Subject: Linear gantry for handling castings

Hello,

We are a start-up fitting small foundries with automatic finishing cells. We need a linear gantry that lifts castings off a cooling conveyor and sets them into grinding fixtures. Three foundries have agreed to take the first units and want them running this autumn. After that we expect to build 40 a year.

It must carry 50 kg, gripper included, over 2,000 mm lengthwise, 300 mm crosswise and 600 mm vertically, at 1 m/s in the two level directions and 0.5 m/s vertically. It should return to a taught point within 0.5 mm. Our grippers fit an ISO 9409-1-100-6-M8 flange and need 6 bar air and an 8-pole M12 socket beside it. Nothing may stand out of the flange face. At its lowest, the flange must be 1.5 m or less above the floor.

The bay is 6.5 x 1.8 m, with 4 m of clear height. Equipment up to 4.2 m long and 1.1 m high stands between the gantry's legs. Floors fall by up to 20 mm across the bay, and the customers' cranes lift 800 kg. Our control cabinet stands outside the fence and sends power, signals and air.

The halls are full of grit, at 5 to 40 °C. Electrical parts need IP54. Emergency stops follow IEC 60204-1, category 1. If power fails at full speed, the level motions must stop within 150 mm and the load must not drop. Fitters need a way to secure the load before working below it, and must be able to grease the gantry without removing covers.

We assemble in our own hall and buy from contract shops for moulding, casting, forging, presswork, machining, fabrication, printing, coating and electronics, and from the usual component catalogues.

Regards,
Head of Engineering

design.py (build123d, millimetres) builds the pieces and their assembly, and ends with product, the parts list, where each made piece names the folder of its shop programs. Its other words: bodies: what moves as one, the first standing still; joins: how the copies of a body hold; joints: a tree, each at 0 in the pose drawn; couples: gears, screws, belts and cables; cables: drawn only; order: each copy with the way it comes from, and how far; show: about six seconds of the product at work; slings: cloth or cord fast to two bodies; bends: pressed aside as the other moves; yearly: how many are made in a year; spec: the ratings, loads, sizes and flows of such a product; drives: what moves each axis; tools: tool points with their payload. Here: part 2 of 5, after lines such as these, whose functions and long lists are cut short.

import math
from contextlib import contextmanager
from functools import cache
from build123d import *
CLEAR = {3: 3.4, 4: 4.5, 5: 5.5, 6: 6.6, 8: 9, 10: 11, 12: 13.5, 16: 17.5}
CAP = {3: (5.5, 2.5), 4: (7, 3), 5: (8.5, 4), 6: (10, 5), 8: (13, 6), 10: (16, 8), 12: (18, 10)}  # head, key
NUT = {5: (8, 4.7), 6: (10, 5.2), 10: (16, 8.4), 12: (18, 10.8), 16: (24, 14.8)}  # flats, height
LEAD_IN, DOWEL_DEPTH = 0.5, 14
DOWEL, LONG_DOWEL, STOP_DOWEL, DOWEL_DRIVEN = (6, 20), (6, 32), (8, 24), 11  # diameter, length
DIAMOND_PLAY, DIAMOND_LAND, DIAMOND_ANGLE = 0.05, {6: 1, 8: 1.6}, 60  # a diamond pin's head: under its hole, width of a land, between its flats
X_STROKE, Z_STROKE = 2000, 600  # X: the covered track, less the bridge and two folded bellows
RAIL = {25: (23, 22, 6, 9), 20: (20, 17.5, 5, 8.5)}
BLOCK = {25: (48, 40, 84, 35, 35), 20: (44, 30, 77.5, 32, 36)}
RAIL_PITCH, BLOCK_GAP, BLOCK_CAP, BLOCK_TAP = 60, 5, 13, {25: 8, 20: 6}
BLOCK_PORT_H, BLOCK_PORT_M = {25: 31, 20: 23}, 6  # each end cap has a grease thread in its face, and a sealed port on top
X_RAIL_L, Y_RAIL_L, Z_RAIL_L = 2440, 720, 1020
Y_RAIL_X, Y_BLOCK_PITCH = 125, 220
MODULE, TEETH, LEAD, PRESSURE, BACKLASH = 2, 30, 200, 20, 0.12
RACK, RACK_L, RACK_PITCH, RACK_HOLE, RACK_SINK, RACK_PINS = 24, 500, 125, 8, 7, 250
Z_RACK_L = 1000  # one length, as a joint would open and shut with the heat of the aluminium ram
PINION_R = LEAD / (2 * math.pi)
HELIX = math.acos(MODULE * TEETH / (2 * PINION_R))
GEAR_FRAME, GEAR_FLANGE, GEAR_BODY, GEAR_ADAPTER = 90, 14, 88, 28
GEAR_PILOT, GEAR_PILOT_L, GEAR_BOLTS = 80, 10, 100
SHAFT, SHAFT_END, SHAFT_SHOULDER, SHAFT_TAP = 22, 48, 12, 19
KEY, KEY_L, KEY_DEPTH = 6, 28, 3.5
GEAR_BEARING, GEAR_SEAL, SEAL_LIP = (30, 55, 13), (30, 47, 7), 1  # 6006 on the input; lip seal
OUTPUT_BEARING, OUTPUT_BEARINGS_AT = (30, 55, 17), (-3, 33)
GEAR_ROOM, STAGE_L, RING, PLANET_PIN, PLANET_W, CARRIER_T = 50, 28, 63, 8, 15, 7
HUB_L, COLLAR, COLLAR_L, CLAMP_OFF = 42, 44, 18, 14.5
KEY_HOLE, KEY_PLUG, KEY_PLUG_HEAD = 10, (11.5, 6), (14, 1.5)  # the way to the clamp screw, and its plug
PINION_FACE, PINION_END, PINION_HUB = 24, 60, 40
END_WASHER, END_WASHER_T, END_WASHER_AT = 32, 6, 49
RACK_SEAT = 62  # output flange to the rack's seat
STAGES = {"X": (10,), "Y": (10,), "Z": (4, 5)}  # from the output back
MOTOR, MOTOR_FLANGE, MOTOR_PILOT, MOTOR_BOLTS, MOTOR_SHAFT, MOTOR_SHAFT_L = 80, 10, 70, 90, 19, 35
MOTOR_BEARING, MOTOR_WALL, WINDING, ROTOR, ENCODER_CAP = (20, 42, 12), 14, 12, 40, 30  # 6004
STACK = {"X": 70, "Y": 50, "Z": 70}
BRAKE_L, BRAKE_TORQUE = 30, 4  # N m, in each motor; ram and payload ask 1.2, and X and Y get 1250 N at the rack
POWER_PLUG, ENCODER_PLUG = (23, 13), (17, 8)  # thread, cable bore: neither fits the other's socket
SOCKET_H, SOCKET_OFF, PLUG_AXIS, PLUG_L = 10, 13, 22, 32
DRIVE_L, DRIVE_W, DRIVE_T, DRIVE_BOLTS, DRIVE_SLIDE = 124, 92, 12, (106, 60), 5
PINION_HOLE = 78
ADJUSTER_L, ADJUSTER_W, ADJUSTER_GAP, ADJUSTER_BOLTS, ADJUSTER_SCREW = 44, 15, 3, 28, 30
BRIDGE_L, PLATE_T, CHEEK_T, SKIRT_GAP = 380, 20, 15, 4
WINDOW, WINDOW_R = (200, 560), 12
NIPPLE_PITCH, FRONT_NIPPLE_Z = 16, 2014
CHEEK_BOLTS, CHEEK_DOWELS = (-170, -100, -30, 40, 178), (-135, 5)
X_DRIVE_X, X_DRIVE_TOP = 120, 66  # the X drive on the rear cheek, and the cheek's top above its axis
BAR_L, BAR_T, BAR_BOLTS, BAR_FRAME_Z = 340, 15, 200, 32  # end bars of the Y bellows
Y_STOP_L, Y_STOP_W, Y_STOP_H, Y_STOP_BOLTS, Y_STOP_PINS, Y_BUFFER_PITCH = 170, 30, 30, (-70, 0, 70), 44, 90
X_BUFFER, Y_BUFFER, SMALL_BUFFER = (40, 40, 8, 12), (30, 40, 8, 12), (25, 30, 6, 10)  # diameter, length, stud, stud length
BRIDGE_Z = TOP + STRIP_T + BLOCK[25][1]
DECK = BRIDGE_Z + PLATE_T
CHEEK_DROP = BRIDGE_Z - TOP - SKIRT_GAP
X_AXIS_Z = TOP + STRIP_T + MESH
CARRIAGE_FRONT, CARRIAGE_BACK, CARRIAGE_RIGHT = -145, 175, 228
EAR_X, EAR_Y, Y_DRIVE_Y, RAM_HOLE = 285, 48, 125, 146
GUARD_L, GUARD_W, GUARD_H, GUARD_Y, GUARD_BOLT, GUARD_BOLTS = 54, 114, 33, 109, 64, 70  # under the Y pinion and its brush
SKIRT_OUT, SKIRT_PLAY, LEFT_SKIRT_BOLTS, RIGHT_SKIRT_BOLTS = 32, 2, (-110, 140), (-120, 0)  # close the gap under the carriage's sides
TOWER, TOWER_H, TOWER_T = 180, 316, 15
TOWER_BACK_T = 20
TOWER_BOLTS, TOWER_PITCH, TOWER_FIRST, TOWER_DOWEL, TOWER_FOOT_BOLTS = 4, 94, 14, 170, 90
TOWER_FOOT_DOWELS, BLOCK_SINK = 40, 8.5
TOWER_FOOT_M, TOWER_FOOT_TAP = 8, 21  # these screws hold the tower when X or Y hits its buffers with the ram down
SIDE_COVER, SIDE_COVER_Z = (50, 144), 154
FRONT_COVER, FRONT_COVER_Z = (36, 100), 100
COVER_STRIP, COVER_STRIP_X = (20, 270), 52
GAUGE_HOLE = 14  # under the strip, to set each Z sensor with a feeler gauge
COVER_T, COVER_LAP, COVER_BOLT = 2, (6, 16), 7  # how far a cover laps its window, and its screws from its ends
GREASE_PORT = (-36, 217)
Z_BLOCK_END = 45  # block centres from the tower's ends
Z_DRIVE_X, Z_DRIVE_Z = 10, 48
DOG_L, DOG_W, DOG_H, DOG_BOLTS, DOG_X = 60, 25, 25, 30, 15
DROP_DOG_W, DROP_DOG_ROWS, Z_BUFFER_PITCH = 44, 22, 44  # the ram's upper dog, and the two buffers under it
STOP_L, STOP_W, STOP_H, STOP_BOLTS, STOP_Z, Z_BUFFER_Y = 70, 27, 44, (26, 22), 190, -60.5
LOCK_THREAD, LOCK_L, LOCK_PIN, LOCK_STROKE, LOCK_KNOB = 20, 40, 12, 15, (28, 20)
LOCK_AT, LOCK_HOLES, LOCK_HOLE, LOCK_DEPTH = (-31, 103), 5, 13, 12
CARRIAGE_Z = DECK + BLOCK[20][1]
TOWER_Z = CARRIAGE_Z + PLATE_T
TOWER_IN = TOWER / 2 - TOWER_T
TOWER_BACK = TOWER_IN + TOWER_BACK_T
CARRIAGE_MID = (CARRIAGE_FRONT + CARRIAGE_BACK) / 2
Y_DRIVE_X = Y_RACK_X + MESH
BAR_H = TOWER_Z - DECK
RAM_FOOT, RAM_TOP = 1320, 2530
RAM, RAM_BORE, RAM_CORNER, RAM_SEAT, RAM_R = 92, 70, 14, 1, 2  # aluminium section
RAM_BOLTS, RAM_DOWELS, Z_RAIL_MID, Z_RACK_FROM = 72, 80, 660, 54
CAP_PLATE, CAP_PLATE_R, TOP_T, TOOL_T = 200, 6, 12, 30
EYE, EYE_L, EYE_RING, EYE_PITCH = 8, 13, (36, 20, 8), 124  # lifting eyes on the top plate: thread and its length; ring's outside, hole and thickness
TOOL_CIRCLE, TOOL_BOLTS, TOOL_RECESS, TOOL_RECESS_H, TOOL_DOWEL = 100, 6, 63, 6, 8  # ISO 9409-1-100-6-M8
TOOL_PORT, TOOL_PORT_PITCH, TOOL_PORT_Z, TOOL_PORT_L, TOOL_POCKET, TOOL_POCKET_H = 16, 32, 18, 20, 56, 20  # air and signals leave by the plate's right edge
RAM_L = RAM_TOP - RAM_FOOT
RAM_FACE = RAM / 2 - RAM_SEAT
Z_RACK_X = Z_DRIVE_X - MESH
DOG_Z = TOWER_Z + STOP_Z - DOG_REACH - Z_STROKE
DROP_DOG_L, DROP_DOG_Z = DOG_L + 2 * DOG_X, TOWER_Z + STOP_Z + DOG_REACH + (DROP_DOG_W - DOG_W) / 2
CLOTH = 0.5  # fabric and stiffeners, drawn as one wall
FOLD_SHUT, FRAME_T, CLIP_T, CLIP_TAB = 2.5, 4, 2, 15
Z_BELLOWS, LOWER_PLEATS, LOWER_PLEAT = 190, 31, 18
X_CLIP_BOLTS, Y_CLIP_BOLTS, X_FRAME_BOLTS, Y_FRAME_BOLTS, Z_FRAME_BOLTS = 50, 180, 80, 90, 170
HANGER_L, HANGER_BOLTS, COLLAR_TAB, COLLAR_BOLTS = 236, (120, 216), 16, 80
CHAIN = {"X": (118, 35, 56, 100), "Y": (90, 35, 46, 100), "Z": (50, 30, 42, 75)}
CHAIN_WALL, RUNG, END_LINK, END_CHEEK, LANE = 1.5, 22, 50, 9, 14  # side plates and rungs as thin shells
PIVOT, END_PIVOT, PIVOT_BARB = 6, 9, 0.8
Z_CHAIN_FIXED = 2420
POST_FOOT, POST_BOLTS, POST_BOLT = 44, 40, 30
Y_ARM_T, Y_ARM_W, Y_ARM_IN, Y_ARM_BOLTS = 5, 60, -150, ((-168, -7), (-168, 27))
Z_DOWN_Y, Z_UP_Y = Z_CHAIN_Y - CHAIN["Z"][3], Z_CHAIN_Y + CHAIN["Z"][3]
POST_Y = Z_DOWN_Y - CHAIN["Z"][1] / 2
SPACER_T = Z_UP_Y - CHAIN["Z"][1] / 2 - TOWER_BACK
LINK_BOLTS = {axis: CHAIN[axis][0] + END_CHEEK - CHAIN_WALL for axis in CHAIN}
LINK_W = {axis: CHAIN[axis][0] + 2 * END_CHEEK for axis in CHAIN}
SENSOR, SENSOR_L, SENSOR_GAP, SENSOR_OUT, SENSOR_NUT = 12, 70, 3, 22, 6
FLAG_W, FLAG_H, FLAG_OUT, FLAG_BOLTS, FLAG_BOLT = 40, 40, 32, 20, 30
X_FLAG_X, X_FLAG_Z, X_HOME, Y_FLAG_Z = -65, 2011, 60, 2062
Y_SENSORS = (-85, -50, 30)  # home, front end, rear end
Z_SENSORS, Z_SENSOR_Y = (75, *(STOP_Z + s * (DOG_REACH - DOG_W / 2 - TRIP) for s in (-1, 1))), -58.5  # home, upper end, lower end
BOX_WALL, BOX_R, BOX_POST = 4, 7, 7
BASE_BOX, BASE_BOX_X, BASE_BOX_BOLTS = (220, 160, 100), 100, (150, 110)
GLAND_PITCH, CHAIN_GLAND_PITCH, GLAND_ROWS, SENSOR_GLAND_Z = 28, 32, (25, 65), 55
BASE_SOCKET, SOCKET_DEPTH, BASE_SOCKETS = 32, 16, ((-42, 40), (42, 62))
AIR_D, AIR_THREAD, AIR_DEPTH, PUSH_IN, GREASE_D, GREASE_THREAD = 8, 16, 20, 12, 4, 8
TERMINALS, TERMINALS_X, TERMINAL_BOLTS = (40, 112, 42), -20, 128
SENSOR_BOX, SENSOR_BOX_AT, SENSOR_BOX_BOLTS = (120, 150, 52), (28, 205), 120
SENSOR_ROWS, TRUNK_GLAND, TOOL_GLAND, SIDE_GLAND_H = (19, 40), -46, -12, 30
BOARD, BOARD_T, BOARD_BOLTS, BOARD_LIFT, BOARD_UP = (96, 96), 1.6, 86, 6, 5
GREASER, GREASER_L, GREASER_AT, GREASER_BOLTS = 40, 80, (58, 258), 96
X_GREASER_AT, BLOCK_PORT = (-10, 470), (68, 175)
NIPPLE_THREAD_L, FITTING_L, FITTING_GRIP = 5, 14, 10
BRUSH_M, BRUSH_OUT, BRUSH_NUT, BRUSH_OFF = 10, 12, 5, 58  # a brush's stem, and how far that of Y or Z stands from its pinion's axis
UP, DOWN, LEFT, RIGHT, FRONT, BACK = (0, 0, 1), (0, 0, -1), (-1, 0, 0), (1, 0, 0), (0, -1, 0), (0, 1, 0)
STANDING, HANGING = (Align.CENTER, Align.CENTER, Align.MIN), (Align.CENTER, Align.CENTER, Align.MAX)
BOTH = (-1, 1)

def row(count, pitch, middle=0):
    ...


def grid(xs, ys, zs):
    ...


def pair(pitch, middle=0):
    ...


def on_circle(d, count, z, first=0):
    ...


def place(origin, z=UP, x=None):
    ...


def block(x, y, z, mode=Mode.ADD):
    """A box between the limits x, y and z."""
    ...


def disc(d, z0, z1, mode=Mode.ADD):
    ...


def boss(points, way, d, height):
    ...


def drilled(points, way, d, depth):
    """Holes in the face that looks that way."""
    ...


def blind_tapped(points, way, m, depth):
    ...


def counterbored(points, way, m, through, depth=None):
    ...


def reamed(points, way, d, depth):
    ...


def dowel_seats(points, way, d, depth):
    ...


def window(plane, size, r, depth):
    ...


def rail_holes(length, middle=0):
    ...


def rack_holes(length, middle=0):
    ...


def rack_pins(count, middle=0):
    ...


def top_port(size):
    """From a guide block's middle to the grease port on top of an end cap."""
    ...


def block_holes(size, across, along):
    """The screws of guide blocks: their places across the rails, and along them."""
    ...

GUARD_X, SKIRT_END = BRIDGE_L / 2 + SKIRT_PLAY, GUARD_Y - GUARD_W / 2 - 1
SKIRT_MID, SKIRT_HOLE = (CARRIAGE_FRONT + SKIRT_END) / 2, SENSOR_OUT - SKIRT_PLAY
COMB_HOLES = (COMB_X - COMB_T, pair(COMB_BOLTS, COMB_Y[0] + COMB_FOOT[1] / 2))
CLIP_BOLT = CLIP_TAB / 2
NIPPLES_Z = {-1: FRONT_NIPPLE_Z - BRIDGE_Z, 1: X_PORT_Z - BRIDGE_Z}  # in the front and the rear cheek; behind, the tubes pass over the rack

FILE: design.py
@cache
def make_front_cheek():
    with BuildPart() as p:
        block(pair(BRIDGE_L), (-CHEEK_T, 0), (-CHEEK_DROP, PLATE_T))
        counterbored(grid(CHEEK_BOLTS, -CHEEK_T, PLATE_T / 2), FRONT, 6, CHEEK_T)
        drilled(grid(pair(NIPPLE_PITCH), -CHEEK_T, NIPPLES_Z[-1]), FRONT, BLOCK_PORT_M, CHEEK_T)
    return p.part


def drive_seat(at, across, through):
    """What a plate needs to carry a drive: the pinion's way in, and threads for drive plate and adjuster."""
    way = tuple(at.z_axis.direction)
    spots = lambda points: [tuple((at * Pos(u)).position) for u in points]
    drilled(spots([(DRIVE_SLIDE / 2, 0, -DRIVE_T)]), way, PINION_HOLE, through)
    drilled(spots(drive_bolts(across, -DRIVE_T) + adjuster_bolts(across, -DRIVE_T)), way, 6, through)


def drive_bolts(across, z):
    return grid(*(pair(v) for v in DRIVE_BOLTS[:: -1 if across else 1]), z)


def adjuster_at(across):
    return (DRIVE_W if across else DRIVE_L) / 2 + ADJUSTER_GAP + ADJUSTER_W / 2


def adjuster_bolts(across, z):
    return grid(adjuster_at(across), pair(ADJUSTER_BOLTS), z)


X_DRIVE_ON_CHEEK = place((X_DRIVE_X, CHEEK_T + DRIVE_T, X_AXIS_Z - BRIDGE_Z), BACK, UP)
Y_DRIVE_ON_CARRIAGE = place((Y_DRIVE_X, Y_DRIVE_Y, PLATE_T + DRIVE_T))
Z_DRIVE_ON_TOWER = place((Z_DRIVE_X, TOWER_BACK + DRIVE_T, Z_DRIVE_Z), BACK, RIGHT)
CHEEK_RISE, CHEEK_TOP = X_DRIVE_X - DRIVE_L / 2 - 2, round(X_AXIS_Z - BRIDGE_Z) + X_DRIVE_TOP


@cache
def make_rear_cheek():
    """Rises at its right end to carry the X drive."""
    rise, top = CHEEK_RISE, CHEEK_TOP
    with BuildPart() as p:
        with BuildSketch(Plane.XZ) as side:
            Polygon((-BRIDGE_L / 2, -CHEEK_DROP), (BRIDGE_L / 2, -CHEEK_DROP), (BRIDGE_L / 2, top), (rise, top), (rise, PLATE_T),
                    (-BRIDGE_L / 2, PLATE_T), align=None)
            fillet([side.vertices().sort_by_distance(v)[0] for v in ((rise, PLATE_T, 0), (rise, top, 0), (BRIDGE_L / 2, top, 0))], WINDOW_R)
        extrude(amount=-CHEEK_T)
        counterbored(grid(CHEEK_BOLTS, CHEEK_T, PLATE_T / 2), BACK, 6, CHEEK_T)
        reamed(grid(CHEEK_DOWELS, CHEEK_T, PLATE_T / 2), BACK, 6, CHEEK_T)
        drive_seat(X_DRIVE_ON_CHEEK, True, CHEEK_T)
        drilled(grid(pair(FLAG_BOLTS, X_FLAG_X), CHEEK_T, X_FLAG_Z + FLAG_BOLT - BRIDGE_Z), BACK, 5, CHEEK_T)
        drilled(grid(pair(NIPPLE_PITCH), CHEEK_T, NIPPLES_Z[1]), BACK, BLOCK_PORT_M, CHEEK_T)
    return p.part


@cache
def make_end_bar():
    """Holds the fixed end of a Y bellows."""
    with BuildPart() as p:
        Box(BAR_L, BAR_T, BAR_H, align=STANDING)
        counterbored(grid(pair(BAR_BOLTS), 0, BAR_H), UP, 6, BAR_H, 7)
        drilled(grid(pair(Y_FRAME_BOLTS), BAR_T / 2, BAR_FRAME_Z), BACK, CLEAR[4], BAR_T)
    return p.part


# ================================================================ drive mountings and stops: steel, blackened
def drive_plate(across):
    """Takes the reducer's pilot (80 H7); its slots run toward the rack."""
    with BuildPart() as p:
        Box(*(DRIVE_L, DRIVE_W)[:: -1 if across else 1], DRIVE_T, align=HANGING)
        fillet(p.edges().filter_by(Axis.Z), 4)
        reamed([(0, 0, 0)], UP, GEAR_PILOT, DRIVE_T)
        counterbored(on_circle(GEAR_BOLTS, 4, -DRIVE_T, 45), DOWN, 6, DRIVE_T)
        with BuildSketch():
            with Locations(drive_bolts(across, 0)):
                SlotCenterToCenter(DRIVE_SLIDE, CLEAR[6])
        extrude(amount=-DRIVE_T, mode=Mode.SUBTRACT)
    return p.part


@cache
def make_x_drive_plate():
    return drive_plate(True)


@cache
def make_drive_plate():
    return drive_plate(False)


@cache
def make_adjuster():
    """Its screw pushes the drive plate into mesh."""
    with BuildPart() as p:
        Box(ADJUSTER_W, ADJUSTER_L, DRIVE_T, align=HANGING)
        drilled(grid(0, pair(ADJUSTER_BOLTS), 0), UP, CLEAR[6], DRIVE_T)
        drilled([(ADJUSTER_W / 2, 0, -DRIVE_T / 2)], RIGHT, 6, ADJUSTER_W)
    return p.part


CSK_HEAD = 17.92  # ISO 10642 M8


@cache
def make_pinion_washer():
    """Draws the pinion against the shaft's shoulder."""
    r, hole, cone = END_WASHER / 2, CLEAR[8] / 2, CSK_HEAD / 2
    with BuildPart() as p:
        with BuildSketch(Plane.XZ):
            Polygon((hole, 0), (r, 0), (r, END_WASHER_T - LEAD_IN), (r - LEAD_IN, END_WASHER_T), (cone, END_WASHER_T),
                    (hole, END_WASHER_T - cone + hole), align=None)
        revolve(axis=Axis.Z)
    return p.part


DOG_HOLES, DROP_DOG_HOLES = grid(pair(DOG_BOLTS), 0, DOG_H), grid(pair(DOG_BOLTS), pair(DROP_DOG_ROWS), DOG_H)


@cache
def make_stop_dog():
    """Strikes a buffer; on the ram it also trips the sensors of home and of the upper end."""
    with BuildPart() as p:
        Box(DOG_L, DOG_W, DOG_H, align=STANDING)
        counterbored(DOG_HOLES, UP, 8, DOG_H)
        reamed([(0, 0, 0)], DOWN, STOP_DOWEL[0], DOG_H)
    return p.part


@cache
def make_drop_dog():
    """Trips the sensor of the lower end, and catches the ram on two buffers if its drive lets go."""
    with BuildPart() as p:
        Box(DROP_DOG_L, DROP_DOG_W, DOG_H, align=STANDING)
        counterbored(DROP_DOG_HOLES, UP, 8, DOG_H)
        reamed([(0, 0, 0)], DOWN, STOP_DOWEL[0], DOG_H)
    return p.part


Y_BUFFER_HOLES = grid(pair(Y_BUFFER_PITCH), Y_STOP_W / 2, CARRIAGE_Z - DOG_H / 2 - DECK)


@cache
def make_y_stop():
    """Holds two buffers under a Y bellows; its dowels take their blow."""
    with BuildPart() as p:
        Box(Y_STOP_L, Y_STOP_W, Y_STOP_H, align=STANDING)
        counterbored(grid(Y_STOP_BOLTS, 0, Y_STOP_H), UP, 8, Y_STOP_H)
        reamed(grid(pair(Y_STOP_PINS), 0, 0), DOWN, STOP_DOWEL[0], Y_STOP_H)
        drilled(Y_BUFFER_HOLES, BACK, Y_BUFFER[2], Y_STOP_W)
    return p.part


@cache
def make_buffer_block():
    with BuildPart() as p:
        block(pair(STOP_L), (0, STOP_W), pair(STOP_H))
        drilled([(0, TOWER_IN + Z_BUFFER_Y, STOP_H / 2)], UP, SMALL_BUFFER[2], STOP_H)
        blind_tapped(grid(pair(Z_BUFFER_PITCH), TOWER_IN + Z_BUFFER_Y, STOP_H / 2), UP, SMALL_BUFFER[2], 12)
        blind_tapped(grid(pair(STOP_BOLTS[0]), 0, pair(STOP_BOLTS[1])), FRONT, 8, 16)
    return p.part


# ================================================================ carriage and tower: milled aluminium
Y_BLOCKS = pair(Y_BLOCK_PITCH, CARRIAGE_MID)
Y_BLOCK_HOLES = block_holes(20, pair(2 * Y_RAIL_X), Y_BLOCKS)
Z_BLOCKS = (Z_BLOCK_END, TOWER_H - Z_BLOCK_END)
Z_BLOCK_HOLES = block_holes(20, [0], Z_BLOCKS)
WALL_MID = (TOWER - TOWER_T) / 2
TOWER_HOLES = [TOWER_FIRST + i * TOWER_PITCH for i in range(TOWER_BOLTS)]
TOWER_FEET = grid(pair(2 * WALL_MID), pair(TOWER_FOOT_BOLTS), 0) + grid(pair(TOWER_FOOT_BOLTS), -WALL_MID, 0)
Y_DOGS = grid(pair(Y_BUFFER_PITCH), (CARRIAGE_FRONT + DOG_W / 2, CARRIAGE_BACK - DOG_W / 2), 0)
Y_BLOCK_PINS = grid(-Y_RAIL_X - (BLOCK[20][0] + DOWEL[0]) / 2, Y_BLOCKS, PLATE_T)  # the left blocks are pushed against them
Y_NIPPLES = grid(pair(2 * Y_RAIL_X), [y - top_port(20) for y in Y_BLOCKS], PLATE_T)
Z_NIPPLE = Z_BLOCKS[0] - top_port(20)
STOP_HOLES = grid(pair(STOP_BOLTS[0]), -TOWER / 2, pair(STOP_BOLTS[1], STOP_Z))
BRUSH_SEAT = Pos(0, -BRUSH_OFF, -DRIVE_T)  # from the Y or Z drive
Y_CLIP_HOLES = (pair(Y_CLIP_BOLTS), (CARRIAGE_FRONT + CLIP_BOLT, CARRIAGE_BACK - CLIP_BOLT))
COLLAR_HOLES = (pair(COLLAR_BOLTS), TOWER_H - COLLAR_TAB / 2)
TOWER_PINS = grid(-WALL_MID, pair(TOWER_FOOT_DOWELS), 0)
GUARD_HOLES = (GUARD_X + GUARD_BOLT, pair(GUARD_BOLTS, GUARD_Y))


@cache
def make_carriage_plate():
    left = -BRIDGE_L / 2
    with BuildPart() as p:
        with BuildSketch() as plan:
            Polygon((left, CARRIAGE_FRONT), (CARRIAGE_RIGHT, CARRIAGE_FRONT), (CARRIAGE_RIGHT, EAR_Y), (EAR_X, EAR_Y), (EAR_X, CARRIAGE_BACK),
                    (left, CARRIAGE_BACK), align=None)
            fillet(plan.vertices().filter_by_position(Axis.X, 0, EAR_X), WINDOW_R)
        extrude(amount=PLATE_T)
        window(Plane.XY.offset(PLATE_T), (RAM_HOLE, RAM_HOLE), WINDOW_R, PLATE_T)
        counterbored(grid(*Y_BLOCK_HOLES, PLATE_T), UP, 5, PLATE_T)
        counterbored(TOWER_FEET, DOWN, TOWER_FOOT_M, PLATE_T)
        reamed(TOWER_PINS, DOWN, 6, PLATE_T)
        drive_seat(Y_DRIVE_ON_CARRIAGE, False, PLATE_T)
        drilled([(u, y, PLATE_T) for x, y, _ in Y_DOGS for u in pair(DOG_BOLTS, x)], UP, 8, PLATE_T)
        dowel_seats(Y_DOGS, DOWN, STOP_DOWEL[0], DOWEL_DEPTH)
        dowel_seats(Y_BLOCK_PINS, UP, DOWEL[0], PLATE_T)
        drilled(grid(BRIDGE_L / 2 + SENSOR_OUT, Y_SENSORS, PLATE_T), UP, SENSOR, PLATE_T)
        drilled([(*at, PLATE_T) for at in Y_ARM_BOLTS], UP, 6, PLATE_T)
        drilled(Y_NIPPLES, UP, BLOCK_PORT_M, PLATE_T)
        drilled([(Y_DRIVE_ON_CARRIAGE * BRUSH_SEAT).position], UP, CLEAR[BRUSH_M], PLATE_T)
        blind_tapped(grid(*Y_CLIP_HOLES, PLATE_T) + grid(*COMB_HOLES, PLATE_T), UP, 4, 10)
        blind_tapped(grid(pair(HANGER_BOLTS[0]), pair(HANGER_BOLTS[1]), 0) + grid(*GUARD_HOLES, 0) + grid(GUARD_X + SKIRT_HOLE, RIGHT_SKIRT_BOLTS, 0),
                     DOWN, 4, 10)
        blind_tapped(grid(left, LEFT_SKIRT_BOLTS, PLATE_T / 2), LEFT, 4, 10)
    return p.part


def tower_side(s):
    block(pair(TOWER_T), pair(2 * TOWER_IN), (0, TOWER_H))
    counterbored(grid(s * TOWER_T / 2, *Z_BLOCK_HOLES), (s, 0, 0), 5, TOWER_T, BLOCK_SINK)
    blind_tapped(grid(s * TOWER_T / 2, *COLLAR_HOLES), (s, 0, 0), 4, 10)
    drilled([(s * TOWER_T / 2, 0, Z_NIPPLE)], (s, 0, 0), BLOCK_PORT_M, TOWER_T)
    for side in BOTH:
        blind_tapped(grid(0, side * TOWER_IN, TOWER_HOLES), (0, side, 0), 6, 14)
    blind_tapped(grid(0, pair(TOWER_FOOT_BOLTS), 0), DOWN, TOWER_FOOT_M, TOWER_FOOT_TAP)


def covered_window(at, way, size):
    x, y, z = at
    window(Plane(place(at, way)), [s - 2 * lap for s, lap in zip(size, COVER_LAP)], 8, TOWER_T)
    blind_tapped(grid(x, y, pair(size[1] - 2 * COVER_BOLT, z)), way, 4, 8)


@cache
def make_tower_left():
    """The ram's master side: dowelled to the front, the back and the carriage plate."""
    with BuildPart() as p:
        tower_side(-1)
        covered_window((-TOWER_T / 2, 0, SIDE_COVER_Z), LEFT, SIDE_COVER)
        for side in BOTH:
            dowel_seats([(0, side * TOWER_IN, TOWER_DOWEL)], (0, side, 0), 6, DOWEL_DEPTH)
        dowel_seats(grid(0, pair(TOWER_FOOT_DOWELS), 0), DOWN, 6, DOWEL_DEPTH)
    return p.part


@cache
def make_tower_right():
    """Not dowelled: it finds its place on its guide blocks, within the play of its screws."""
    with BuildPart() as p:
        tower_side(1)
        drilled(grid(TOWER_T / 2, Z_SENSOR_Y, Z_SENSORS), RIGHT, SENSOR, TOWER_T)
        drilled([(TOWER_T / 2, *LOCK_AT)], RIGHT, LOCK_THREAD, TOWER_T)
        drilled(grid(TOWER_T / 2, SENSOR_BOX_AT[0], pair(SENSOR_BOX_BOLTS, SENSOR_BOX_AT[1])), RIGHT, 5, TOWER_T)
    return p.part


@cache
def make_tower_front():
    face = -TOWER / 2
    with BuildPart() as p:
        block(pair(TOWER), (face, -TOWER_IN), (0, TOWER_H))
        covered_window((0, face, FRONT_COVER_Z), FRONT, FRONT_COVER)
        drilled(grid(COVER_STRIP_X, face, Z_SENSORS), FRONT, GAUGE_HOLE, TOWER_T)
        blind_tapped(grid(COVER_STRIP_X, face, pair(COVER_STRIP[1] - 2 * COVER_BOLT, TOWER_H / 2)), FRONT, 4, 8)
        counterbored(grid(pair(2 * WALL_MID), face, TOWER_HOLES), FRONT, 6, TOWER_T)
        counterbored(STOP_HOLES, FRONT, 8, TOWER_T)
        reamed([(-WALL_MID, face, TOWER_DOWEL)], FRONT, 6, TOWER_T)
        drilled([(GREASE_PORT[0], face, GREASE_PORT[1])], FRONT, GREASE_THREAD, TOWER_T)
        blind_tapped(grid(pair(TOWER_FOOT_BOLTS), -WALL_MID, 0), DOWN, TOWER_FOOT_M, TOWER_FOOT_TAP)
    return p.part


Z_LINK_Z = Z_CHAIN_FIXED - END_LINK / 2 - TOWER_Z


@cache
def make_tower_back():
    with BuildPart() as p:
        block(pair(TOWER), (TOWER_IN, TOWER_BACK), (0, TOWER_H))
        counterbored(grid(pair(2 * WALL_MID), TOWER_BACK, TOWER_HOLES), BACK, 6, TOWER_BACK_T)
        reamed([(-WALL_MID, TOWER_BACK, TOWER_DOWEL)], BACK, 6, TOWER_BACK_T)
        drive_seat(Z_DRIVE_ON_TOWER, False, TOWER_BACK_T)
        drilled([(BLOCK_PORT[0], TOWER_BACK, BLOCK_PORT[1])], BACK, GREASE_THREAD, TOWER_BACK_T)
        drilled([(Z_DRIVE_ON_TOWER * BRUSH_SEAT).position], BACK, CLEAR[BRUSH_M], TOWER_BACK_T)
        drilled(grid(pair(LINK_BOLTS["Z"]), TOWER_BACK, Z_LINK_Z) + grid(GREASER_AT[0], TOWER_BACK, pair(GREASER_BOLTS, GREASER_AT[1])), BACK, 5, TOWER_BACK_T)
    return p.part


@cache
def make_chain_spacer():
    with BuildPart() as p:
        Box(LINK_W["Z"] + 2, END_LINK, SPACER_T, align=STANDING)
        drilled(grid(pair(LINK_BOLTS["Z"]), 0, SPACER_T), UP, CLEAR[5], SPACER_T)
    return p.part


# ================================================================ ram
RAM_HOLES = (pair(RAM_BOLTS), pair(RAM_BOLTS))
Z_FRAME_HOLES = (pair(Z_FRAME_BOLTS), pair(Z_FRAME_BOLTS))
TOP_GLANDS = grid(pair(GLAND_PITCH), Z_DOWN_Y, TOP_T)
LIFTING_EYES = grid(pair(EYE_PITCH), 0, TOP_T)  # a crane holds the ram by them if the lock pin finds no hole
Z_RACK_MID = Z_RACK_FROM + Z_RACK_L / 2
RAIL_GROOVE, RACK_SEAT_EDGE = RAIL[20][0] + 0.2, Z_RACK_X + RACK + 1
RAM_DOG, RAM_DROP_DOG = (DOG_X, -RAM / 2, DOG_Z - RAM_FOOT), (0, -RAM / 2, DROP_DOG_Z - RAM_FOOT)
LOCKS_Z = row(LOCK_HOLES, Z_STROKE / (LOCK_HOLES - 1), TOWER_Z + LOCK_AT[1] - RAM_FOOT - Z_STROKE / 2)
TOOL_PORTS = grid(CAP_PLATE / 2, pair(TOOL_PORT_PITCH), TOOL_PORT_Z)  # air, signals
TOOL_WAY, TOOL_WAY_L = TOOL_PORT - 1.5, (CAP_PLATE - TOOL_POCKET / 2) / 2

@cache
def make_ram():
    """An extruded section with seats milled for two rails and the rack; the tool's leads run inside."""
    with BuildPart() as p:
        with BuildSketch():
            RectangleRounded(RAM, RAM, RAM_R)
        extrude(amount=RAM_L)
        with BuildSketch() as hollow:
            Rectangle(RAM_BORE, RAM_BORE)
            chamfer(hollow.vertices(), RAM_CORNER)
        extrude(amount=RAM_L, mode=Mode.SUBTRACT)
        for s in BOTH:
            block((s * RAM_FACE, s * RAM / 2), pair(RAIL_GROOVE), (0, RAM_L), Mode.SUBTRACT)
            drilled(grid(s * RAM_FACE, 0, rail_holes(Z_RAIL_L, Z_RAIL_MID)), (s, 0, 0), 5, RAM_FACE - RAM_BORE / 2)
        block((-RAM / 2, RACK_SEAT_EDGE), (RAM_FACE, RAM / 2), (0, RAM_L), Mode.SUBTRACT)
        blind_tapped(grid(Z_RACK_X + RACK_HOLE, RAM_FACE, rack_holes(Z_RACK_L, Z_RACK_MID)), BACK, 6, 14.5)
        dowel_seats(grid(Z_RACK_X + RACK_HOLE, RAM_FACE, rack_pins(1, Z_RACK_MID)), BACK, DOWEL[0], DOWEL_DEPTH)
        drilled(grid(pair(DOG_BOLTS, DOG_X), -RAM / 2, RAM_DOG[2]), FRONT, 8, RAM / 2)
        drilled(grid(pair(DOG_BOLTS), -RAM / 2, pair(DROP_DOG_ROWS, RAM_DROP_DOG[2])), FRONT, 8, RAM / 2)
        dowel_seats([RAM_DOG, RAM_DROP_DOG], FRONT, STOP_DOWEL[0], DOWEL_DEPTH)
        drilled(grid(RAM / 2, LOCK_AT[0], LOCKS_Z), RIGHT, LOCK_HOLE, LOCK_DEPTH)
        blind_tapped(grid(*RAM_HOLES, RAM_L), UP, 6, 17)
        blind_tapped(grid(*RAM_HOLES, 0), DOWN, 6, 19)
        dowel_seats(grid(0, pair(RAM_DOWELS), 0), DOWN, 6, DOWEL_DEPTH)
    return p.part


@cache
def make_top_plate():
    with BuildPart() as p:
        with BuildSketch():
            RectangleRounded(CAP_PLATE, CAP_PLATE, CAP_PLATE_R)
        extrude(amount=TOP_T)
        counterbored(grid(*RAM_HOLES, TOP_T), UP, 6, TOP_T)
        drilled(grid(*Z_FRAME_HOLES, TOP_T), UP, CLEAR[4], TOP_T)
        drilled(grid(pair(POST_BOLTS), POST_Y - POST_BOLT, TOP_T), UP, 6, TOP_T)
        drilled(TOP_GLANDS, UP, 16, TOP_T)
        drilled(LIFTING_EYES, UP, EYE, TOP_T)
    return p.part


@cache
def make_tool_plate():
    """Its underside is the tool face, ISO 9409-1-100-6-M8, with nothing standing out of it. The leads turn in a pocket under the ram, and run to the right edge."""
    with BuildPart() as p:
        with BuildSketch():
            RectangleRounded(CAP_PLATE, CAP_PLATE, CAP_PLATE_R)
        extrude(amount=TOOL_T)
        reamed([(0, 0, 0)], DOWN, TOOL_RECESS, TOOL_RECESS_H)
        drilled([(0, 0, TOOL_T)], UP, TOOL_POCKET, TOOL_POCKET_H)
        drilled(TOOL_PORTS, RIGHT, TOOL_WAY, TOOL_WAY_L)
        drilled(TOOL_PORTS, RIGHT, TOOL_PORT, TOOL_PORT_L + 3)
        blind_tapped(on_circle(TOOL_CIRCLE, TOOL_BOLTS, 0), DOWN, 8, 18)
        reamed([(0, TOOL_CIRCLE / 2, 0)], DOWN, TOOL_DOWEL, 10)
        counterbored(grid(*RAM_HOLES, 0), DOWN, 6, TOOL_T)
        counterbored(grid(*Z_FRAME_HOLES, 0), DOWN, 4, TOOL_T, TOOL_T - TOP_T)
        reamed(grid(0, pair(RAM_DOWELS), TOOL_T), UP, 6, 10)
    return p.part


@cache
def make_sensor_board():
    with BuildPart() as p:
        with BuildSketch():
            Rectangle(*BOARD)
        extrude(amount=BOARD_T)
        drilled(grid(pair(BOARD_BOLTS), pair(BOARD_BOLTS), BOARD_T), UP, 3.2, BOARD_T)
    return p.part


# ================================================================ bought: fasteners
def hexagon(flats, z0, z1, mode=Mode.ADD):
    with BuildSketch(Plane.XY.offset(z0)) as section:
        RegularPolygon(flats / 2, 6, major_radius=False)
    extrude(section.sketch, amount=z1 - z0, mode=mode)


def turned(*profile, mode=Mode.ADD):
    with BuildSketch(Plane.XZ) as half:
        with BuildLine():
            Polyline(*profile, close=True)
        make_face()
    revolve(half.sketch, axis=Axis.Z, mode=mode)


@cache
def make_screw(m, length):
    """ISO 4762."""
    head, key = CAP[m]
    with BuildPart() as p:
        turned((0, -length), (m / 2 - 0.5, -length), (m / 2, 0.5 - length), (m / 2, 0), (head / 2, 0), (head / 2, 0.9 * m), (head / 2 - 0.1 * m, m), (0, m))
        hexagon(key, 0.45 * m, m, Mode.SUBTRACT)
    return p.part


@cache
def make_bolt(m, length):
    """ISO 4017, threaded to the head."""
    flats, height = NUT[m][0], 0.625 * m
    corner = flats / math.sqrt(3) + 0.05
    with BuildPart() as p:
        hexagon(flats, 0, height)
        turned((0, 0), (corner, 0), (corner, 0.85 * height), (flats / 2 - 0.1, height), (0, height), mode=Mode.INTERSECT)
        turned((0, -length), (m / 2 - 0.6, -length), (m / 2, 0.6 - length), (m / 2, 0), (0, 0))
    return p.part


@cache
def make_countersunk(m, length):
    """ISO 10642."""
    with BuildPart() as p:
        turned((0, -length), (m / 2, -length), (m / 2, (m - CSK_HEAD) / 2), (CSK_HEAD / 2, 0), (0, 0))
        hexagon(5, -3.5, 0, Mode.SUBTRACT)
    return p.part


@cache
def make_nut(m, height=None):
    """ISO 4032; with a height, ISO 4035."""
    flats, height = NUT[m][0], height or NUT[m][1]
    corner, edge = flats / math.sqrt(3) + 0.05, height / 10
    with BuildPart() as p:
        hexagon(flats, 0, height)
        turned((m / 2, 0), (flats / 2 - 0.1, 0), (corner, edge), (corner, height - edge), (flats / 2 - 0.1, height), (m / 2, height), mode=Mode.INTERSECT)
    return p.part


@cache
def make_lock_nut(m):
    """ISO 7040."""
    flats, height = NUT[m]
    with BuildPart() as p:
        add(make_nut(m))
        turned((m / 2, height), (0.47 * flats, height), (0.4 * flats, height + 0.3 * m), (m / 2, height + 0.3 * m))
    return p.part


@cache
def make_ring(bore, outside, width):
    """A washer, rolling bearing or planet."""
    with BuildPart() as p:
        disc(outside, 0, width)
        disc(bore, 0, width, Mode.SUBTRACT)
    return p.part


@cache
def make_dowel(d, length):
    """ISO 2338."""
    with BuildPart() as p:
        disc(d, 0, length)
        chamfer(p.edges().filter_by(GeomType.CIRCLE), d / 10)
    return p.part


@cache
def make_diamond_pin(d, length):
    """Its round shank is pressed in like a dowel's; its head bears on two lands, and is relieved along x."""
    head, land, slope = d - DIAMOND_PLAY, DIAMOND_LAND[d], math.tan(math.radians(DIAMOND_ANGLE / 2))
    apex = math.sqrt(head**2 - land**2) / 2 + land / 2 / slope
    with BuildPart() as p:
        disc(d, 0, DOWEL_DRIVEN)
        disc(head, DOWEL_DRIVEN, length)
        rims = p.edges().filter_by(GeomType.CIRCLE).sort_by(Axis.Z)
        chamfer([rims[0], rims[-1]], d / 10)
        with BuildSketch(Plane.XY.offset(DOWEL_DRIVEN)):
            Circle(d)
            Polygon((apex * slope, 0), (0, apex), (-apex * slope, 0), (0, -apex), align=None, mode=Mode.SUBTRACT)
        extrude(amount=length, mode=Mode.SUBTRACT)
    return p.part


@cache
def make_key():
    """DIN 6885 A."""
    with BuildPart() as p:
        key_slot(Mode.ADD)
    return p.part


def key_slot(mode):
    with BuildSketch(Plane((SHAFT / 2 - KEY_DEPTH, 0, -(SHAFT_END + SHAFT_SHOULDER) / 2), UP, RIGHT)) as slot:
        SlotOverall(KEY_L, KEY)
    extrude(slot.sketch, amount=KEY, mode=mode)


# ================================================================ bought: guides, racks, buffers
def rail_section(size, play=0):
    w, h = RAIL[size][0] / 2 + play, RAIL[size][1]
    side = [(w, 0), (w, 0.3 * h - play), (w - 3, 0.45 * h - play), (w - 3, 0.6 * h - play), (w, 0.75 * h - play), (w, 0.9 * h + play), (w - 2, h + play)]
    return side + [(-y, z) for y, z in side[::-1]]


@cache
def make_rail(size, length):
    _, height, m, sink = RAIL[size]
    with BuildPart() as p:
        with BuildSketch(Plane.YZ):
            Polygon(*rail_section(size), align=None)
        extrude(amount=length / 2, both=True)
        counterbored(grid(rail_holes(length), 0, height), UP, m, height, sink)
    return p.part


def block_threads(size):
    across, along = block_holes(size, [0], [0])
    return grid(along, across, BLOCK[size][1])


def end_port(size, s):
    return s * BLOCK[size][2] / 2, 0, BLOCK_PORT_H[size]


@cache
def make_guide_block(size):
    """A steel body between two end caps that turn the balls and hold an oil store."""
    width, height, length = BLOCK[size][:3]
    with BuildPart() as p:
        block(pair(length - 2 * BLOCK_CAP), pair(width), (BLOCK_GAP, height))
        block(pair(length), pair(width - 1), (BLOCK_GAP, height - 1.5))
        with BuildSketch(Plane.YZ):
            Polygon(*rail_section(size, 0.04), align=None)
        extrude(amount=length, both=True, mode=Mode.SUBTRACT)
        drilled(block_threads(size), UP, RAIL[size][2], BLOCK_TAP[size])
        boss(grid(pair(2 * top_port(size)), 0, height), DOWN, 10, 1.5)  # the top ports' sealing rings; a port that isn't used stays shut
        drilled(grid(pair(2 * top_port(size)), 0, height), UP, 2, 3)
        for s in BOTH:
            drilled([end_port(size, s)], (s, 0, 0), BLOCK_PORT_M, NIPPLE_THREAD_L + 2)
    return p.part


TOOTH_PITCH = LEAD / TEETH
FLANK = math.tan(math.radians(PRESSURE)) / math.cos(HELIX)  # slope of a flank, square to the pinion's axis


@cache
def make_rack(length):
    """Left-hand helical; its back on y = 0, its seat on z = 0."""
    lean, gap = math.tan(HELIX), TOOTH_PITCH / 4 + BACKLASH / 4
    root, tip = gap - 1.25 * MODULE * FLANK, gap + MODULE * FLANK
    teeth = [(k * TOOTH_PITCH - lean * RACK / 2 + u, y) for k in range(-2, round(length / TOOTH_PITCH) + 3)
             for u, y in ((-tip, RACK), (-root, RACK - 2.25 * MODULE), (root, RACK - 2.25 * MODULE), (tip, RACK))]
    with BuildPart() as p:
        with BuildSketch():
            Polygon((teeth[0][0], 0), (teeth[-1][0], 0), *teeth[::-1], align=None)
        extrude(amount=RACK / math.cos(HELIX), dir=(lean, 0, 1))
        block((0, length), (-1, RACK + 1), (-1, RACK + 1), Mode.INTERSECT)
        counterbored(grid(rack_holes(length, length / 2), RACK_HOLE, RACK), UP, 6, RACK, RACK_SINK)
        reamed(grid(rack_pins(1, length / 2), RACK_HOLE, RACK), UP, LONG_DOWEL[0], RACK)
    return p.part


@cache
def make_pinion():
    """Right-hand helical, hardened and ground; in the reducer's coordinates."""
    base = PINION_R * math.cos(math.atan(FLANK))
    involute = lambda r: math.tan(math.acos(min(base / r, 1))) - math.acos(min(base / r, 1))
    half = lambda r: (TOOTH_PITCH - BACKLASH) / (4 * PINION_R) + involute(PINION_R) - involute(r)
    radii = (PINION_R - 1.25 * MODULE, PINION_R - 0.2 * MODULE, PINION_R + MODULE)
    twist = math.tan(HELIX) / PINION_R
    first = twist * (RACK_SEAT - RACK / 2 - PINION_END)
    flanks = [[(r * math.cos(a), r * math.sin(a)) for r in radii[::-side] for a in [first + 2 * math.pi * k / TEETH + side * half(r)]] for k in range(TEETH)
              for side in BOTH]
    with BuildPart() as p:
        with BuildSketch(Plane.XY.offset(-PINION_END), mode=Mode.PRIVATE) as teeth:
            with BuildLine():
                for flank, following in zip(flanks, flanks[1:] + flanks[:1]):
                    ThreePointArc(*flank)
                    Line(flank[-1], following[0])
            make_face()
        add(Solid.extrude_linear_with_rotation(teeth.sketch.face(), (0, 0, -PINION_END), (0, 0, PINION_FACE), math.degrees(twist * PINION_FACE)))
        disc(PINION_HUB, PINION_FACE - PINION_END, -SHAFT_SHOULDER)
        reamed([(0, 0, -SHAFT_SHOULDER)], UP, SHAFT, PINION_END)
        disc(END_WASHER + 1, -PINION_END, -END_WASHER_AT, Mode.SUBTRACT)
        block((0, SHAFT / 2 + KEY - KEY_DEPTH + 0.3), pair(KEY), (-PINION_END, 0), Mode.SUBTRACT)
    return p.part


@cache
def make_buffer(d, length, m, stud):
    with BuildPart() as p:
        turned((0, -stud), (m / 2, -stud), (m / 2, 0), (d / 2, 0), (d / 2, length - 3), (d / 2 - 3, length), (0, length))
    return p.part


LOCK_HEX, LOCK_COLLAR = 8, 5


@cache
def make_lock_body():
    """An indexing plunger's sleeve; its spring and the notch that keeps the pin drawn back aren't drawn."""
    with BuildPart() as p:
        disc(LOCK_THREAD, -LOCK_L, 0)
        hexagon(LOCK_THREAD + 2, 0, LOCK_HEX)
        disc(LOCK_PIN, -LOCK_L, LOCK_HEX, Mode.SUBTRACT)
        disc(LOCK_PIN + 3, -2 * LOCK_COLLAR - LOCK_STROKE, -LOCK_COLLAR, Mode.SUBTRACT)
    return p.part


@cache
def make_lock_pin():
    r, (knob, height), neck = LOCK_PIN / 2 - 0.03, LOCK_KNOB, LOCK_HEX + LOCK_STROKE
    with BuildPart() as p:
        turned((0, -LOCK_L), (r - 1, -LOCK_L), (r, 1 - LOCK_L), (r, neck), (r + 3, neck), (r + 3, neck + height / 2), (knob / 2, neck + 0.65 * height),
               (knob / 2, neck + height - 2), (knob / 2 - 2, neck + height), (0, neck + height))
        disc(LOCK_PIN + 2.6, -2 * LOCK_COLLAR, -LOCK_COLLAR)
    return p.part


# ================================================================ bought: planetary reducers, from the output flange; gears are drawn at their pitch circles
def gear_length(axis):
    return GEAR_ROOM + STAGE_L * len(STAGES[axis]) + HUB_L


def stage(axis, k):
    """Where stage k begins, and the diameters of its sun and planets."""
    sun = RING / (STAGES[axis][k] - 1)
    return GEAR_ROOM + k * STAGE_L, sun, (RING - sun) / 2


def planet_places(axis, k):
    z, sun, planet = stage(axis, k)
    return on_circle(sun + planet, 3, z + CARRIER_T + 2)


def carrier(axis, k):
    z = stage(axis, k)[0]
    disc(RING - 4, z + 1, z + 1 + CARRIER_T)
    boss([(x, y, z + CARRIER_T) for x, y, _ in planet_places(axis, k)], UP, PLANET_PIN, PLANET_W + 2)


def sun_gear(axis, k, upto):
    z, sun, _ = stage(axis, k)
    disc(sun - 0.2, z + CARRIER_T + 2, upto)


def clamp_at(axis):
    return gear_length(axis) - 4 - COLLAR_L / 2


def key_hole(axis):
    return GEAR_FRAME / 2, CLAMP_OFF, clamp_at(axis)


@cache
def make_reducer_housing(axis):
    """Its middle bore is the ring gear."""
    length, gears = gear_length(axis), GEAR_ROOM + STAGE_L * len(STAGES[axis])
    _, seat, wide = GEAR_BEARING
    with BuildPart() as p:
        for z, height in ((0, GEAR_FLANGE), (length - GEAR_ADAPTER, GEAR_ADAPTER)):
            with BuildSketch(Plane.XY.offset(z)):
                RectangleRounded(GEAR_FRAME, GEAR_FRAME, 8)
            extrude(amount=height)
        turned((0, -GEAR_PILOT_L), (GEAR_PILOT / 2 - 1, -GEAR_PILOT_L), (GEAR_PILOT / 2 - 0.01, 1 - GEAR_PILOT_L), (GEAR_PILOT / 2 - 0.01, 0),
               (GEAR_BODY / 2, 0), (GEAR_BODY / 2, length), (0, length))
        disc(GEAR_SEAL[1], -GEAR_PILOT_L, length, Mode.SUBTRACT)
        for z in OUTPUT_BEARINGS_AT:
            disc(OUTPUT_BEARING[1], z, z + OUTPUT_BEARING[2], Mode.SUBTRACT)
        disc(seat, gears + 2, gears + 2 + wide, Mode.SUBTRACT)
        disc(RING, GEAR_ROOM, gears, Mode.SUBTRACT)
        disc(COLLAR + 8, gears + 2 + wide, length, Mode.SUBTRACT)
        reamed([(0, 0, length)], UP, MOTOR_PILOT, 4)
        drilled(on_circle(GEAR_BOLTS, 4, 0, 45), DOWN, 6, GEAR_FLANGE)
        drilled(on_circle(MOTOR_BOLTS, 4, length, 45), UP, 5, 12)
        drilled([key_hole(axis)], RIGHT, KEY_HOLE, GEAR_FRAME / 2)
    return p.part


@cache
def make_reducer_plug():
    """Shuts the hole through which the clamp screw is tightened."""
    with BuildPart() as p:
        disc(KEY_PLUG[0], -KEY_PLUG[1], 0)
        disc(KEY_PLUG_HEAD[0], 0, KEY_PLUG_HEAD[1])
        chamfer(p.edges().sort_by(Axis.Z)[0], 2 * LEAD_IN)
    return p.part


@cache
def make_seal():
    """DIN 3760 A, its lip as moulded."""
    r, outer, width = GEAR_SEAL[0] / 2, GEAR_SEAL[1] / 2, GEAR_SEAL[2]
    with BuildPart() as p:
        turned((r + 0.5, 0), (outer, 0), (outer, width), (r + 0.5, width), (r - SEAL_LIP, 0.8 * width), (r - SEAL_LIP, 0.6 * width))
    return p.part


@cache
def make_output_shaft(axis):
    with BuildPart() as p:
        turned((0, -SHAFT_END), (SHAFT / 2 - 1, -SHAFT_END), (SHAFT / 2, 1 - SHAFT_END), (SHAFT / 2, -SHAFT_SHOULDER),
               (OUTPUT_BEARING[0] / 2 - 0.02, -SHAFT_SHOULDER), (OUTPUT_BEARING[0] / 2 - 0.02, GEAR_ROOM + 1), (0, GEAR_ROOM + 1))
        carrier(axis, 0)
        key_slot(Mode.SUBTRACT)
        drilled([(0, 0, -SHAFT_END)], DOWN, 8, SHAFT_TAP)
    return p.part


@cache
def make_middle_carrier():
    with BuildPart() as p:
        carrier("Z", 1)
        sun_gear("Z", 0, stage("Z", 1)[0] + 1)
    return p.part


@cache
def make_planet(axis, k):
    return make_ring(PLANET_PIN, stage(axis, k)[2] - 0.2, PLANET_W)


@cache
def make_input_hub(axis):
    """Sun gear and slit clamp for the motor's shaft."""
    length, last = gear_length(axis), len(STAGES[axis]) - 1
    with BuildPart() as p:
        disc(GEAR_BEARING[0] - 0.04, length - HUB_L, length - 4)
        disc(COLLAR, length - 4 - COLLAR_L, length - 4)
        sun_gear(axis, last, length - HUB_L)
        reamed([(0, 0, length - 4)], UP, MOTOR_SHAFT, MOTOR_SHAFT_L - 3)
        block(pair(1.5), (0, COLLAR), (length - 4 - COLLAR_L, length), Mode.SUBTRACT)
        drilled([(COLLAR, CLAMP_OFF, clamp_at(axis))], RIGHT, 9, COLLAR - 6)
        drilled([(6, CLAMP_OFF, clamp_at(axis))], RIGHT, CLEAR[5], 6)
        drilled([(0, CLAMP_OFF, clamp_at(axis))], RIGHT, 5, COLLAR)
    return p.part


# ================================================================ bought: servos, from the flange
def motor_length(axis):
    return 2 * (MOTOR_WALL + WINDING) + STACK[axis] + BRAKE_L


def motor_sockets(axis):
    """Power, encoder."""
    return (-SOCKET_OFF, MOTOR / 2, motor_length(axis) - 20), (SOCKET_OFF, MOTOR / 2, motor_length(axis) + ENCODER_CAP / 2)


def motor_body(z0, z1):
    """A square section, its corners fluted to let a key reach the flange screws."""
    with BuildSketch(Plane.XY.offset(z0)) as section:
        Rectangle(MOTOR, MOTOR)
        with Locations(on_circle(MOTOR_BOLTS + 12, 4, 0, 45)):
            Circle(12, mode=Mode.SUBTRACT)
    extrude(section.sketch, amount=z1 - z0)


@cache
def make_motor_case(axis):
    length = motor_length(axis)
    with BuildPart() as p:
        with BuildSketch():
            RectangleRounded(MOTOR, MOTOR, 6)
        extrude(amount=MOTOR_FLANGE)
        disc(MOTOR_PILOT - 0.02, -3, 0)
        motor_body(MOTOR_FLANGE, length)
        boss(motor_sockets(axis)[:1], BACK, POWER_PLUG[0], SOCKET_H)
        disc(MOTOR_PILOT, MOTOR_WALL, length - MOTOR_WALL, Mode.SUBTRACT)
        disc(MOTOR_BEARING[1], MOTOR_WALL - MOTOR_BEARING[2], length - MOTOR_WALL + MOTOR_BEARING[2], Mode.SUBTRACT)
        disc(MOTOR_BEARING[0] + 1, -3, length, Mode.SUBTRACT)
        drilled(on_circle(MOTOR_BOLTS, 4, MOTOR_FLANGE, 45), UP, CLEAR[5], MOTOR_FLANGE)
    return p.part


@cache
def make_stator(axis):
    """The lamination stack, and the heads of its windings."""
    start = MOTOR_WALL + WINDING
    with BuildPart() as p:
        disc(MOTOR_PILOT, start, start + STACK[axis])
        disc(MOTOR_PILOT - 6, start - WINDING + 2, start + STACK[axis] + WINDING - 2)
        disc(ROTOR + 1.5, 0, motor_length(axis), Mode.SUBTRACT)
    return p.part


@cache
def make_rotor(axis):
    start, length = MOTOR_WALL + WINDING, motor_length(axis)
    with BuildPart() as p:
        disc(MOTOR_SHAFT, -MOTOR_SHAFT_L, 0)
        disc(MOTOR_BEARING[0] - 0.04, 0, length - 2)
        disc(ROTOR, start, start + STACK[axis])
        disc(8, length - 2, length + 14)
        chamfer(p.edges().sort_by(Axis.Z)[0], 1)
    return p.part


@cache
def make_brake(axis):
    """Spring-applied; 24 V lifts it."""
    end = motor_length(axis) - MOTOR_WALL
    with BuildPart() as p:
        disc(MOTOR_PILOT - 2, end - BRAKE_L + 10, end)
        disc(MOTOR_PILOT - 10, end - BRAKE_L + 2, end)
        disc(MOTOR_BEARING[0] + 0.5, 0, end, Mode.SUBTRACT)
    return p.part


@cache
def make_encoder():
    with BuildPart() as p:
        disc(46, 0, 16)
        disc(54, 16, 17.6)
        disc(8.2, 0, 16, Mode.SUBTRACT)
    return p.part


@cache
def make_encoder_cap():
    with BuildPart() as p:
        motor_body(0, ENCODER_CAP)
        boss([(SOCKET_OFF, MOTOR / 2, ENCODER_CAP / 2)], BACK, ENCODER_PLUG[0], SOCKET_H)
        disc(MOTOR_PILOT + 2, 0, ENCODER_CAP - 3, Mode.SUBTRACT)
    return p.part


@cache
def make_plug(m, bore):
    """Keyed, angled, with a screw ring; the cable leaves toward +x."""
    with BuildPart() as p:
        disc(m + 5, 0, SOCKET_H + 2)
        block(pair(m - 3), pair(m - 3), (SOCKET_H + 2, PLUG_AXIS + bore / 2 + 4))
        boss([(0, 0, PLUG_AXIS)], RIGHT, bore + 5, PLUG_L)
        disc(m, 0, SOCKET_H, Mode.SUBTRACT)
        drilled([(PLUG_L, 0, PLUG_AXIS)], RIGHT, bore, PLUG_L - 12)
    return p.part


# ================================================================ bought: bellows of coated fabric, with their end frames
def fold_wall(length, pleats, depth):
    """The cloth's thickness, measured square to the axis."""
    half = length / pleats / 2
    return min(CLOTH * math.hypot(half, depth) / half, 2)


@cache
def make_flat_bellows(length, width, height, pleats, depth):
    """Along x, open underneath."""
    wall, sections = fold_wall(length, pleats, depth), []
    for i in range(2 * pleats + 1):
        y, z = width / 2 - depth * (i % 2), height - depth * (i % 2)
        outline = [(-y, 0), (-y, z), (y, z), (y, 0), (y - wall, 0), (y - wall, z - wall), (wall - y, z - wall), (wall - y, 0)]
        sections.append(Face(Wire.make_polygon([(length * i / (2 * pleats), *corner) for corner in outline])))
    with BuildPart() as p:
        loft(sections, ruled=True, clean=False)
    return p.part


@cache
def make_ram_bellows(length, pleats, depth):
    with BuildPart() as p:
        for inset, mode in ((0, Mode.ADD), (fold_wall(length, pleats, depth), Mode.SUBTRACT)):
            sides = [Z_BELLOWS - 2 * (inset + depth * (i % 2)) for i in range(2 * pleats + 1)]
            loft([Face.make_rect(side, side, Plane.XY.offset(length * i / (2 * pleats))) for i, side in enumerate(sides)], ruled=True, clean=False, mode=mode)
    return p.part


@cache
def make_bellows_end(width, height, bolts, z):
    """The fixed end: a tapped plate."""
    with BuildPart() as p:
        block((-FRAME_T, 0), pair(width), (0, height))
        drilled(grid(0, pair(bolts), z), RIGHT, 4, FRAME_T)
    return p.part


@cache
def make_bellows_clip(width, height, depth, tab, bolts):
    """The moving end: a frame whose tab is screwed down from above."""
    with BuildPart() as p:
        block((0, CLIP_T), pair(width), (0, height))
        block((0, CLIP_T), pair(width - 2 * depth - 2), (0, height - depth - 1), Mode.SUBTRACT)
        block((-CLIP_TAB, CLIP_T), pair(tab), (height, height + CLIP_T))
        drilled(grid(-CLIP_BOLT, pair(bolts), height + CLIP_T), UP, CLEAR[4], CLIP_T)
    return p.part


def ram_frame(length=Z_BELLOWS, t=FRAME_T):
    Box(Z_BELLOWS, length, t, align=STANDING)
    Box(RAM_HOLE + 4, RAM_HOLE + 4, t, align=STANDING, mode=Mode.SUBTRACT)


@cache
def make_ram_frame():
    with BuildPart() as p:
        ram_frame()
        drilled(grid(*Z_FRAME_HOLES, FRAME_T), UP, 4, FRAME_T)
    return p.part


@cache
def make_hanger_frame():
    with BuildPart() as p:
        ram_frame(HANGER_L)
        drilled(grid(pair(HANGER_BOLTS[0]), pair(HANGER_BOLTS[1]), FRAME_T), UP, CLEAR[4], FRAME_T)
    return p.part


@cache
def make_collar_frame():
    with BuildPart() as p:
        ram_frame(t=CLIP_T)
        for s in BOTH:
            block((s * TOWER / 2, s * (TOWER / 2 + CLIP_T)), pair(COLLAR_BOLTS + 20), (-COLLAR_TAB, 0))
            drilled(grid(s * (TOWER / 2 + CLIP_T), pair(COLLAR_BOLTS), -COLLAR_TAB / 2), (s, 0, 0), CLEAR[4], CLIP_T)
    return p.part


# ================================================================ bought: cable chains
@cache
def make_chain(axis, lower, upper):
    """The loop turns about the origin; the two runs reach that far along +x."""
    width, height, pitch, radius = CHAIN[axis]
    total = lower + math.pi * radius + upper
    count = round(total / pitch)

    def pivot(s):
        turn = min(max((s - lower) / radius, 0), math.pi)
        return Vector(max(lower - s, 0) + max(s - total + upper, 0) - radius * math.sin(turn), -radius * math.cos(turn))

    pivots = [pivot(total * i / count) for i in range(count + 1)]
    links = [(a, b, (b - a).normalized()) for a, b in zip(pivots, pivots[1:])]
    edges = []
    for side, gap, notch in ((1, 2, 4), (-1, 7, 8)):
        edge = []
        for k, (a, b, way) in enumerate(links):
            out = Vector(-way.Y, way.X) * side
            edge += [a + way * gap * (k > 0) + out * height / 2, b - way * gap * (k < count - 1) + out * height / 2]
            if k < count - 1:
                mean = (way + links[k + 1][2]).normalized()
                edge.append(b + Vector(-mean.Y, mean.X) * side * (height / 2 - notch))
        edges += edge[::side]
    with BuildPart() as p:
        with BuildSketch(Plane.XZ.offset(width / 2), Plane.XZ.offset(CHAIN_WALL - width / 2)):
            Polygon(*edges[::-1], align=None)
            with Locations(pivot(END_PIVOT), *pivots[1:-1], pivot(total - END_PIVOT)):
                Circle(PIVOT / 2, mode=Mode.SUBTRACT)
        extrude(amount=-CHAIN_WALL)
        with BuildSketch(Plane.XZ):
            with Locations([Location((a + b) / 2, math.degrees(math.atan2(way.Y, way.X))) for a, b, way in links]):
                with Locations([(0, s * (height / 2 - CHAIN_WALL)) for s in BOTH]):
                    Rectangle(RUNG, CHAIN_WALL)
        extrude(amount=width / 2 - CHAIN_WALL / 2, both=True)
    return p.part


@cache
def make_end_link(axis):
    """Two tongues snap into the chain's last pivots."""
    width, height = CHAIN[axis][:2]
    inside = width / 2 - CHAIN_WALL
    with BuildPart() as p:
        block((0, END_LINK), pair(LINK_W[axis]), pair(height))
        block((0, END_LINK), pair(2 * inside), pair(height - 10), Mode.SUBTRACT)
        for s in BOTH:
            block((-END_PIVOT - PIVOT, END_PIVOT), (s * (inside - 2), s * inside), pair(2 * PIVOT))
            boss([(-END_PIVOT, s * inside, 0)], (0, s, 0), PIVOT - 0.2, PIVOT_BARB)
        drilled(grid(END_LINK / 2, pair(LINK_BOLTS[axis]), height / 2), UP, CLEAR[5], height)
    return p.part


# ================================================================ bought: electrics
def lid_holes(size, z):
    return grid(pair(size[0] - 2 * BOX_POST), pair(size[1] - 2 * BOX_POST), z)


def enclosure(size):
    with BuildSketch() as outside:
        RectangleRounded(*size[:2], BOX_R)
    extrude(outside.sketch, amount=size[2])
    with BuildSketch(Plane.XY.offset(BOX_WALL)) as room:
        Rectangle(size[0] - 2 * BOX_WALL, size[1] - 2 * BOX_WALL)
        with Locations(lid_holes(size, 0)):
            Circle(BOX_POST - 1, mode=Mode.SUBTRACT)
    extrude(room.sketch, amount=size[2], mode=Mode.SUBTRACT)
    drilled(lid_holes(size, size[2]), UP, 4, 12)


@cache
def make_lid(size):
    with BuildPart() as p:
        with BuildSketch():
            RectangleRounded(*size[:2], BOX_R)
        extrude(amount=BOX_WALL)
        chamfer(p.edges().group_by(Axis.Z)[-1], 1)
        drilled(lid_holes(size, BOX_WALL), UP, CLEAR[4], BOX_WALL)
    return p.part


# ports of the two boxes: places, the way they face, thread
CHAIN_GLANDS = row(4, CHAIN_GLAND_PITCH)
MOTOR_GLANDS = CHAIN_GLANDS[:2] + CHAIN_GLANDS[3:]
BASE_PORTS = {"power": (grid(-BASE_BOX[0] / 2, MOTOR_GLANDS, GLAND_ROWS[0]), LEFT, 20),
              "signal": (grid(-BASE_BOX[0] / 2, MOTOR_GLANDS, GLAND_ROWS[1]) + grid(-BASE_BOX[0] / 2, CHAIN_GLANDS[2], GLAND_ROWS[0]), LEFT, 16),
              "sensor": (grid(row(4, GLAND_PITCH, -1.5 * GLAND_PITCH), -BASE_BOX[1] / 2, SENSOR_GLAND_Z), FRONT, 12),
              "socket": ([(BASE_BOX[0] / 2, *at) for at in BASE_SOCKETS], RIGHT, BASE_SOCKET)}
SENSOR_PORTS = {"sensor": (grid(row(3, GLAND_PITCH), -SENSOR_BOX[1] / 2, SENSOR_ROWS), FRONT, 12),
                "trunk": ([(SENSOR_BOX[0] / 2, TRUNK_GLAND, SIDE_GLAND_H)], RIGHT, 16),
                "tool": ([(SENSOR_BOX[0] / 2, TOOL_GLAND, SIDE_GLAND_H)], RIGHT, 12)}
TERMINAL_HOLES = grid(TERMINALS_X, pair(TERMINAL_BOLTS), BOX_WALL + 4)
BOARD_HOLES = grid(pair(BOARD_BOLTS), pair(BOARD_BOLTS, BOARD_UP), BOX_WALL + BOARD_LIFT)
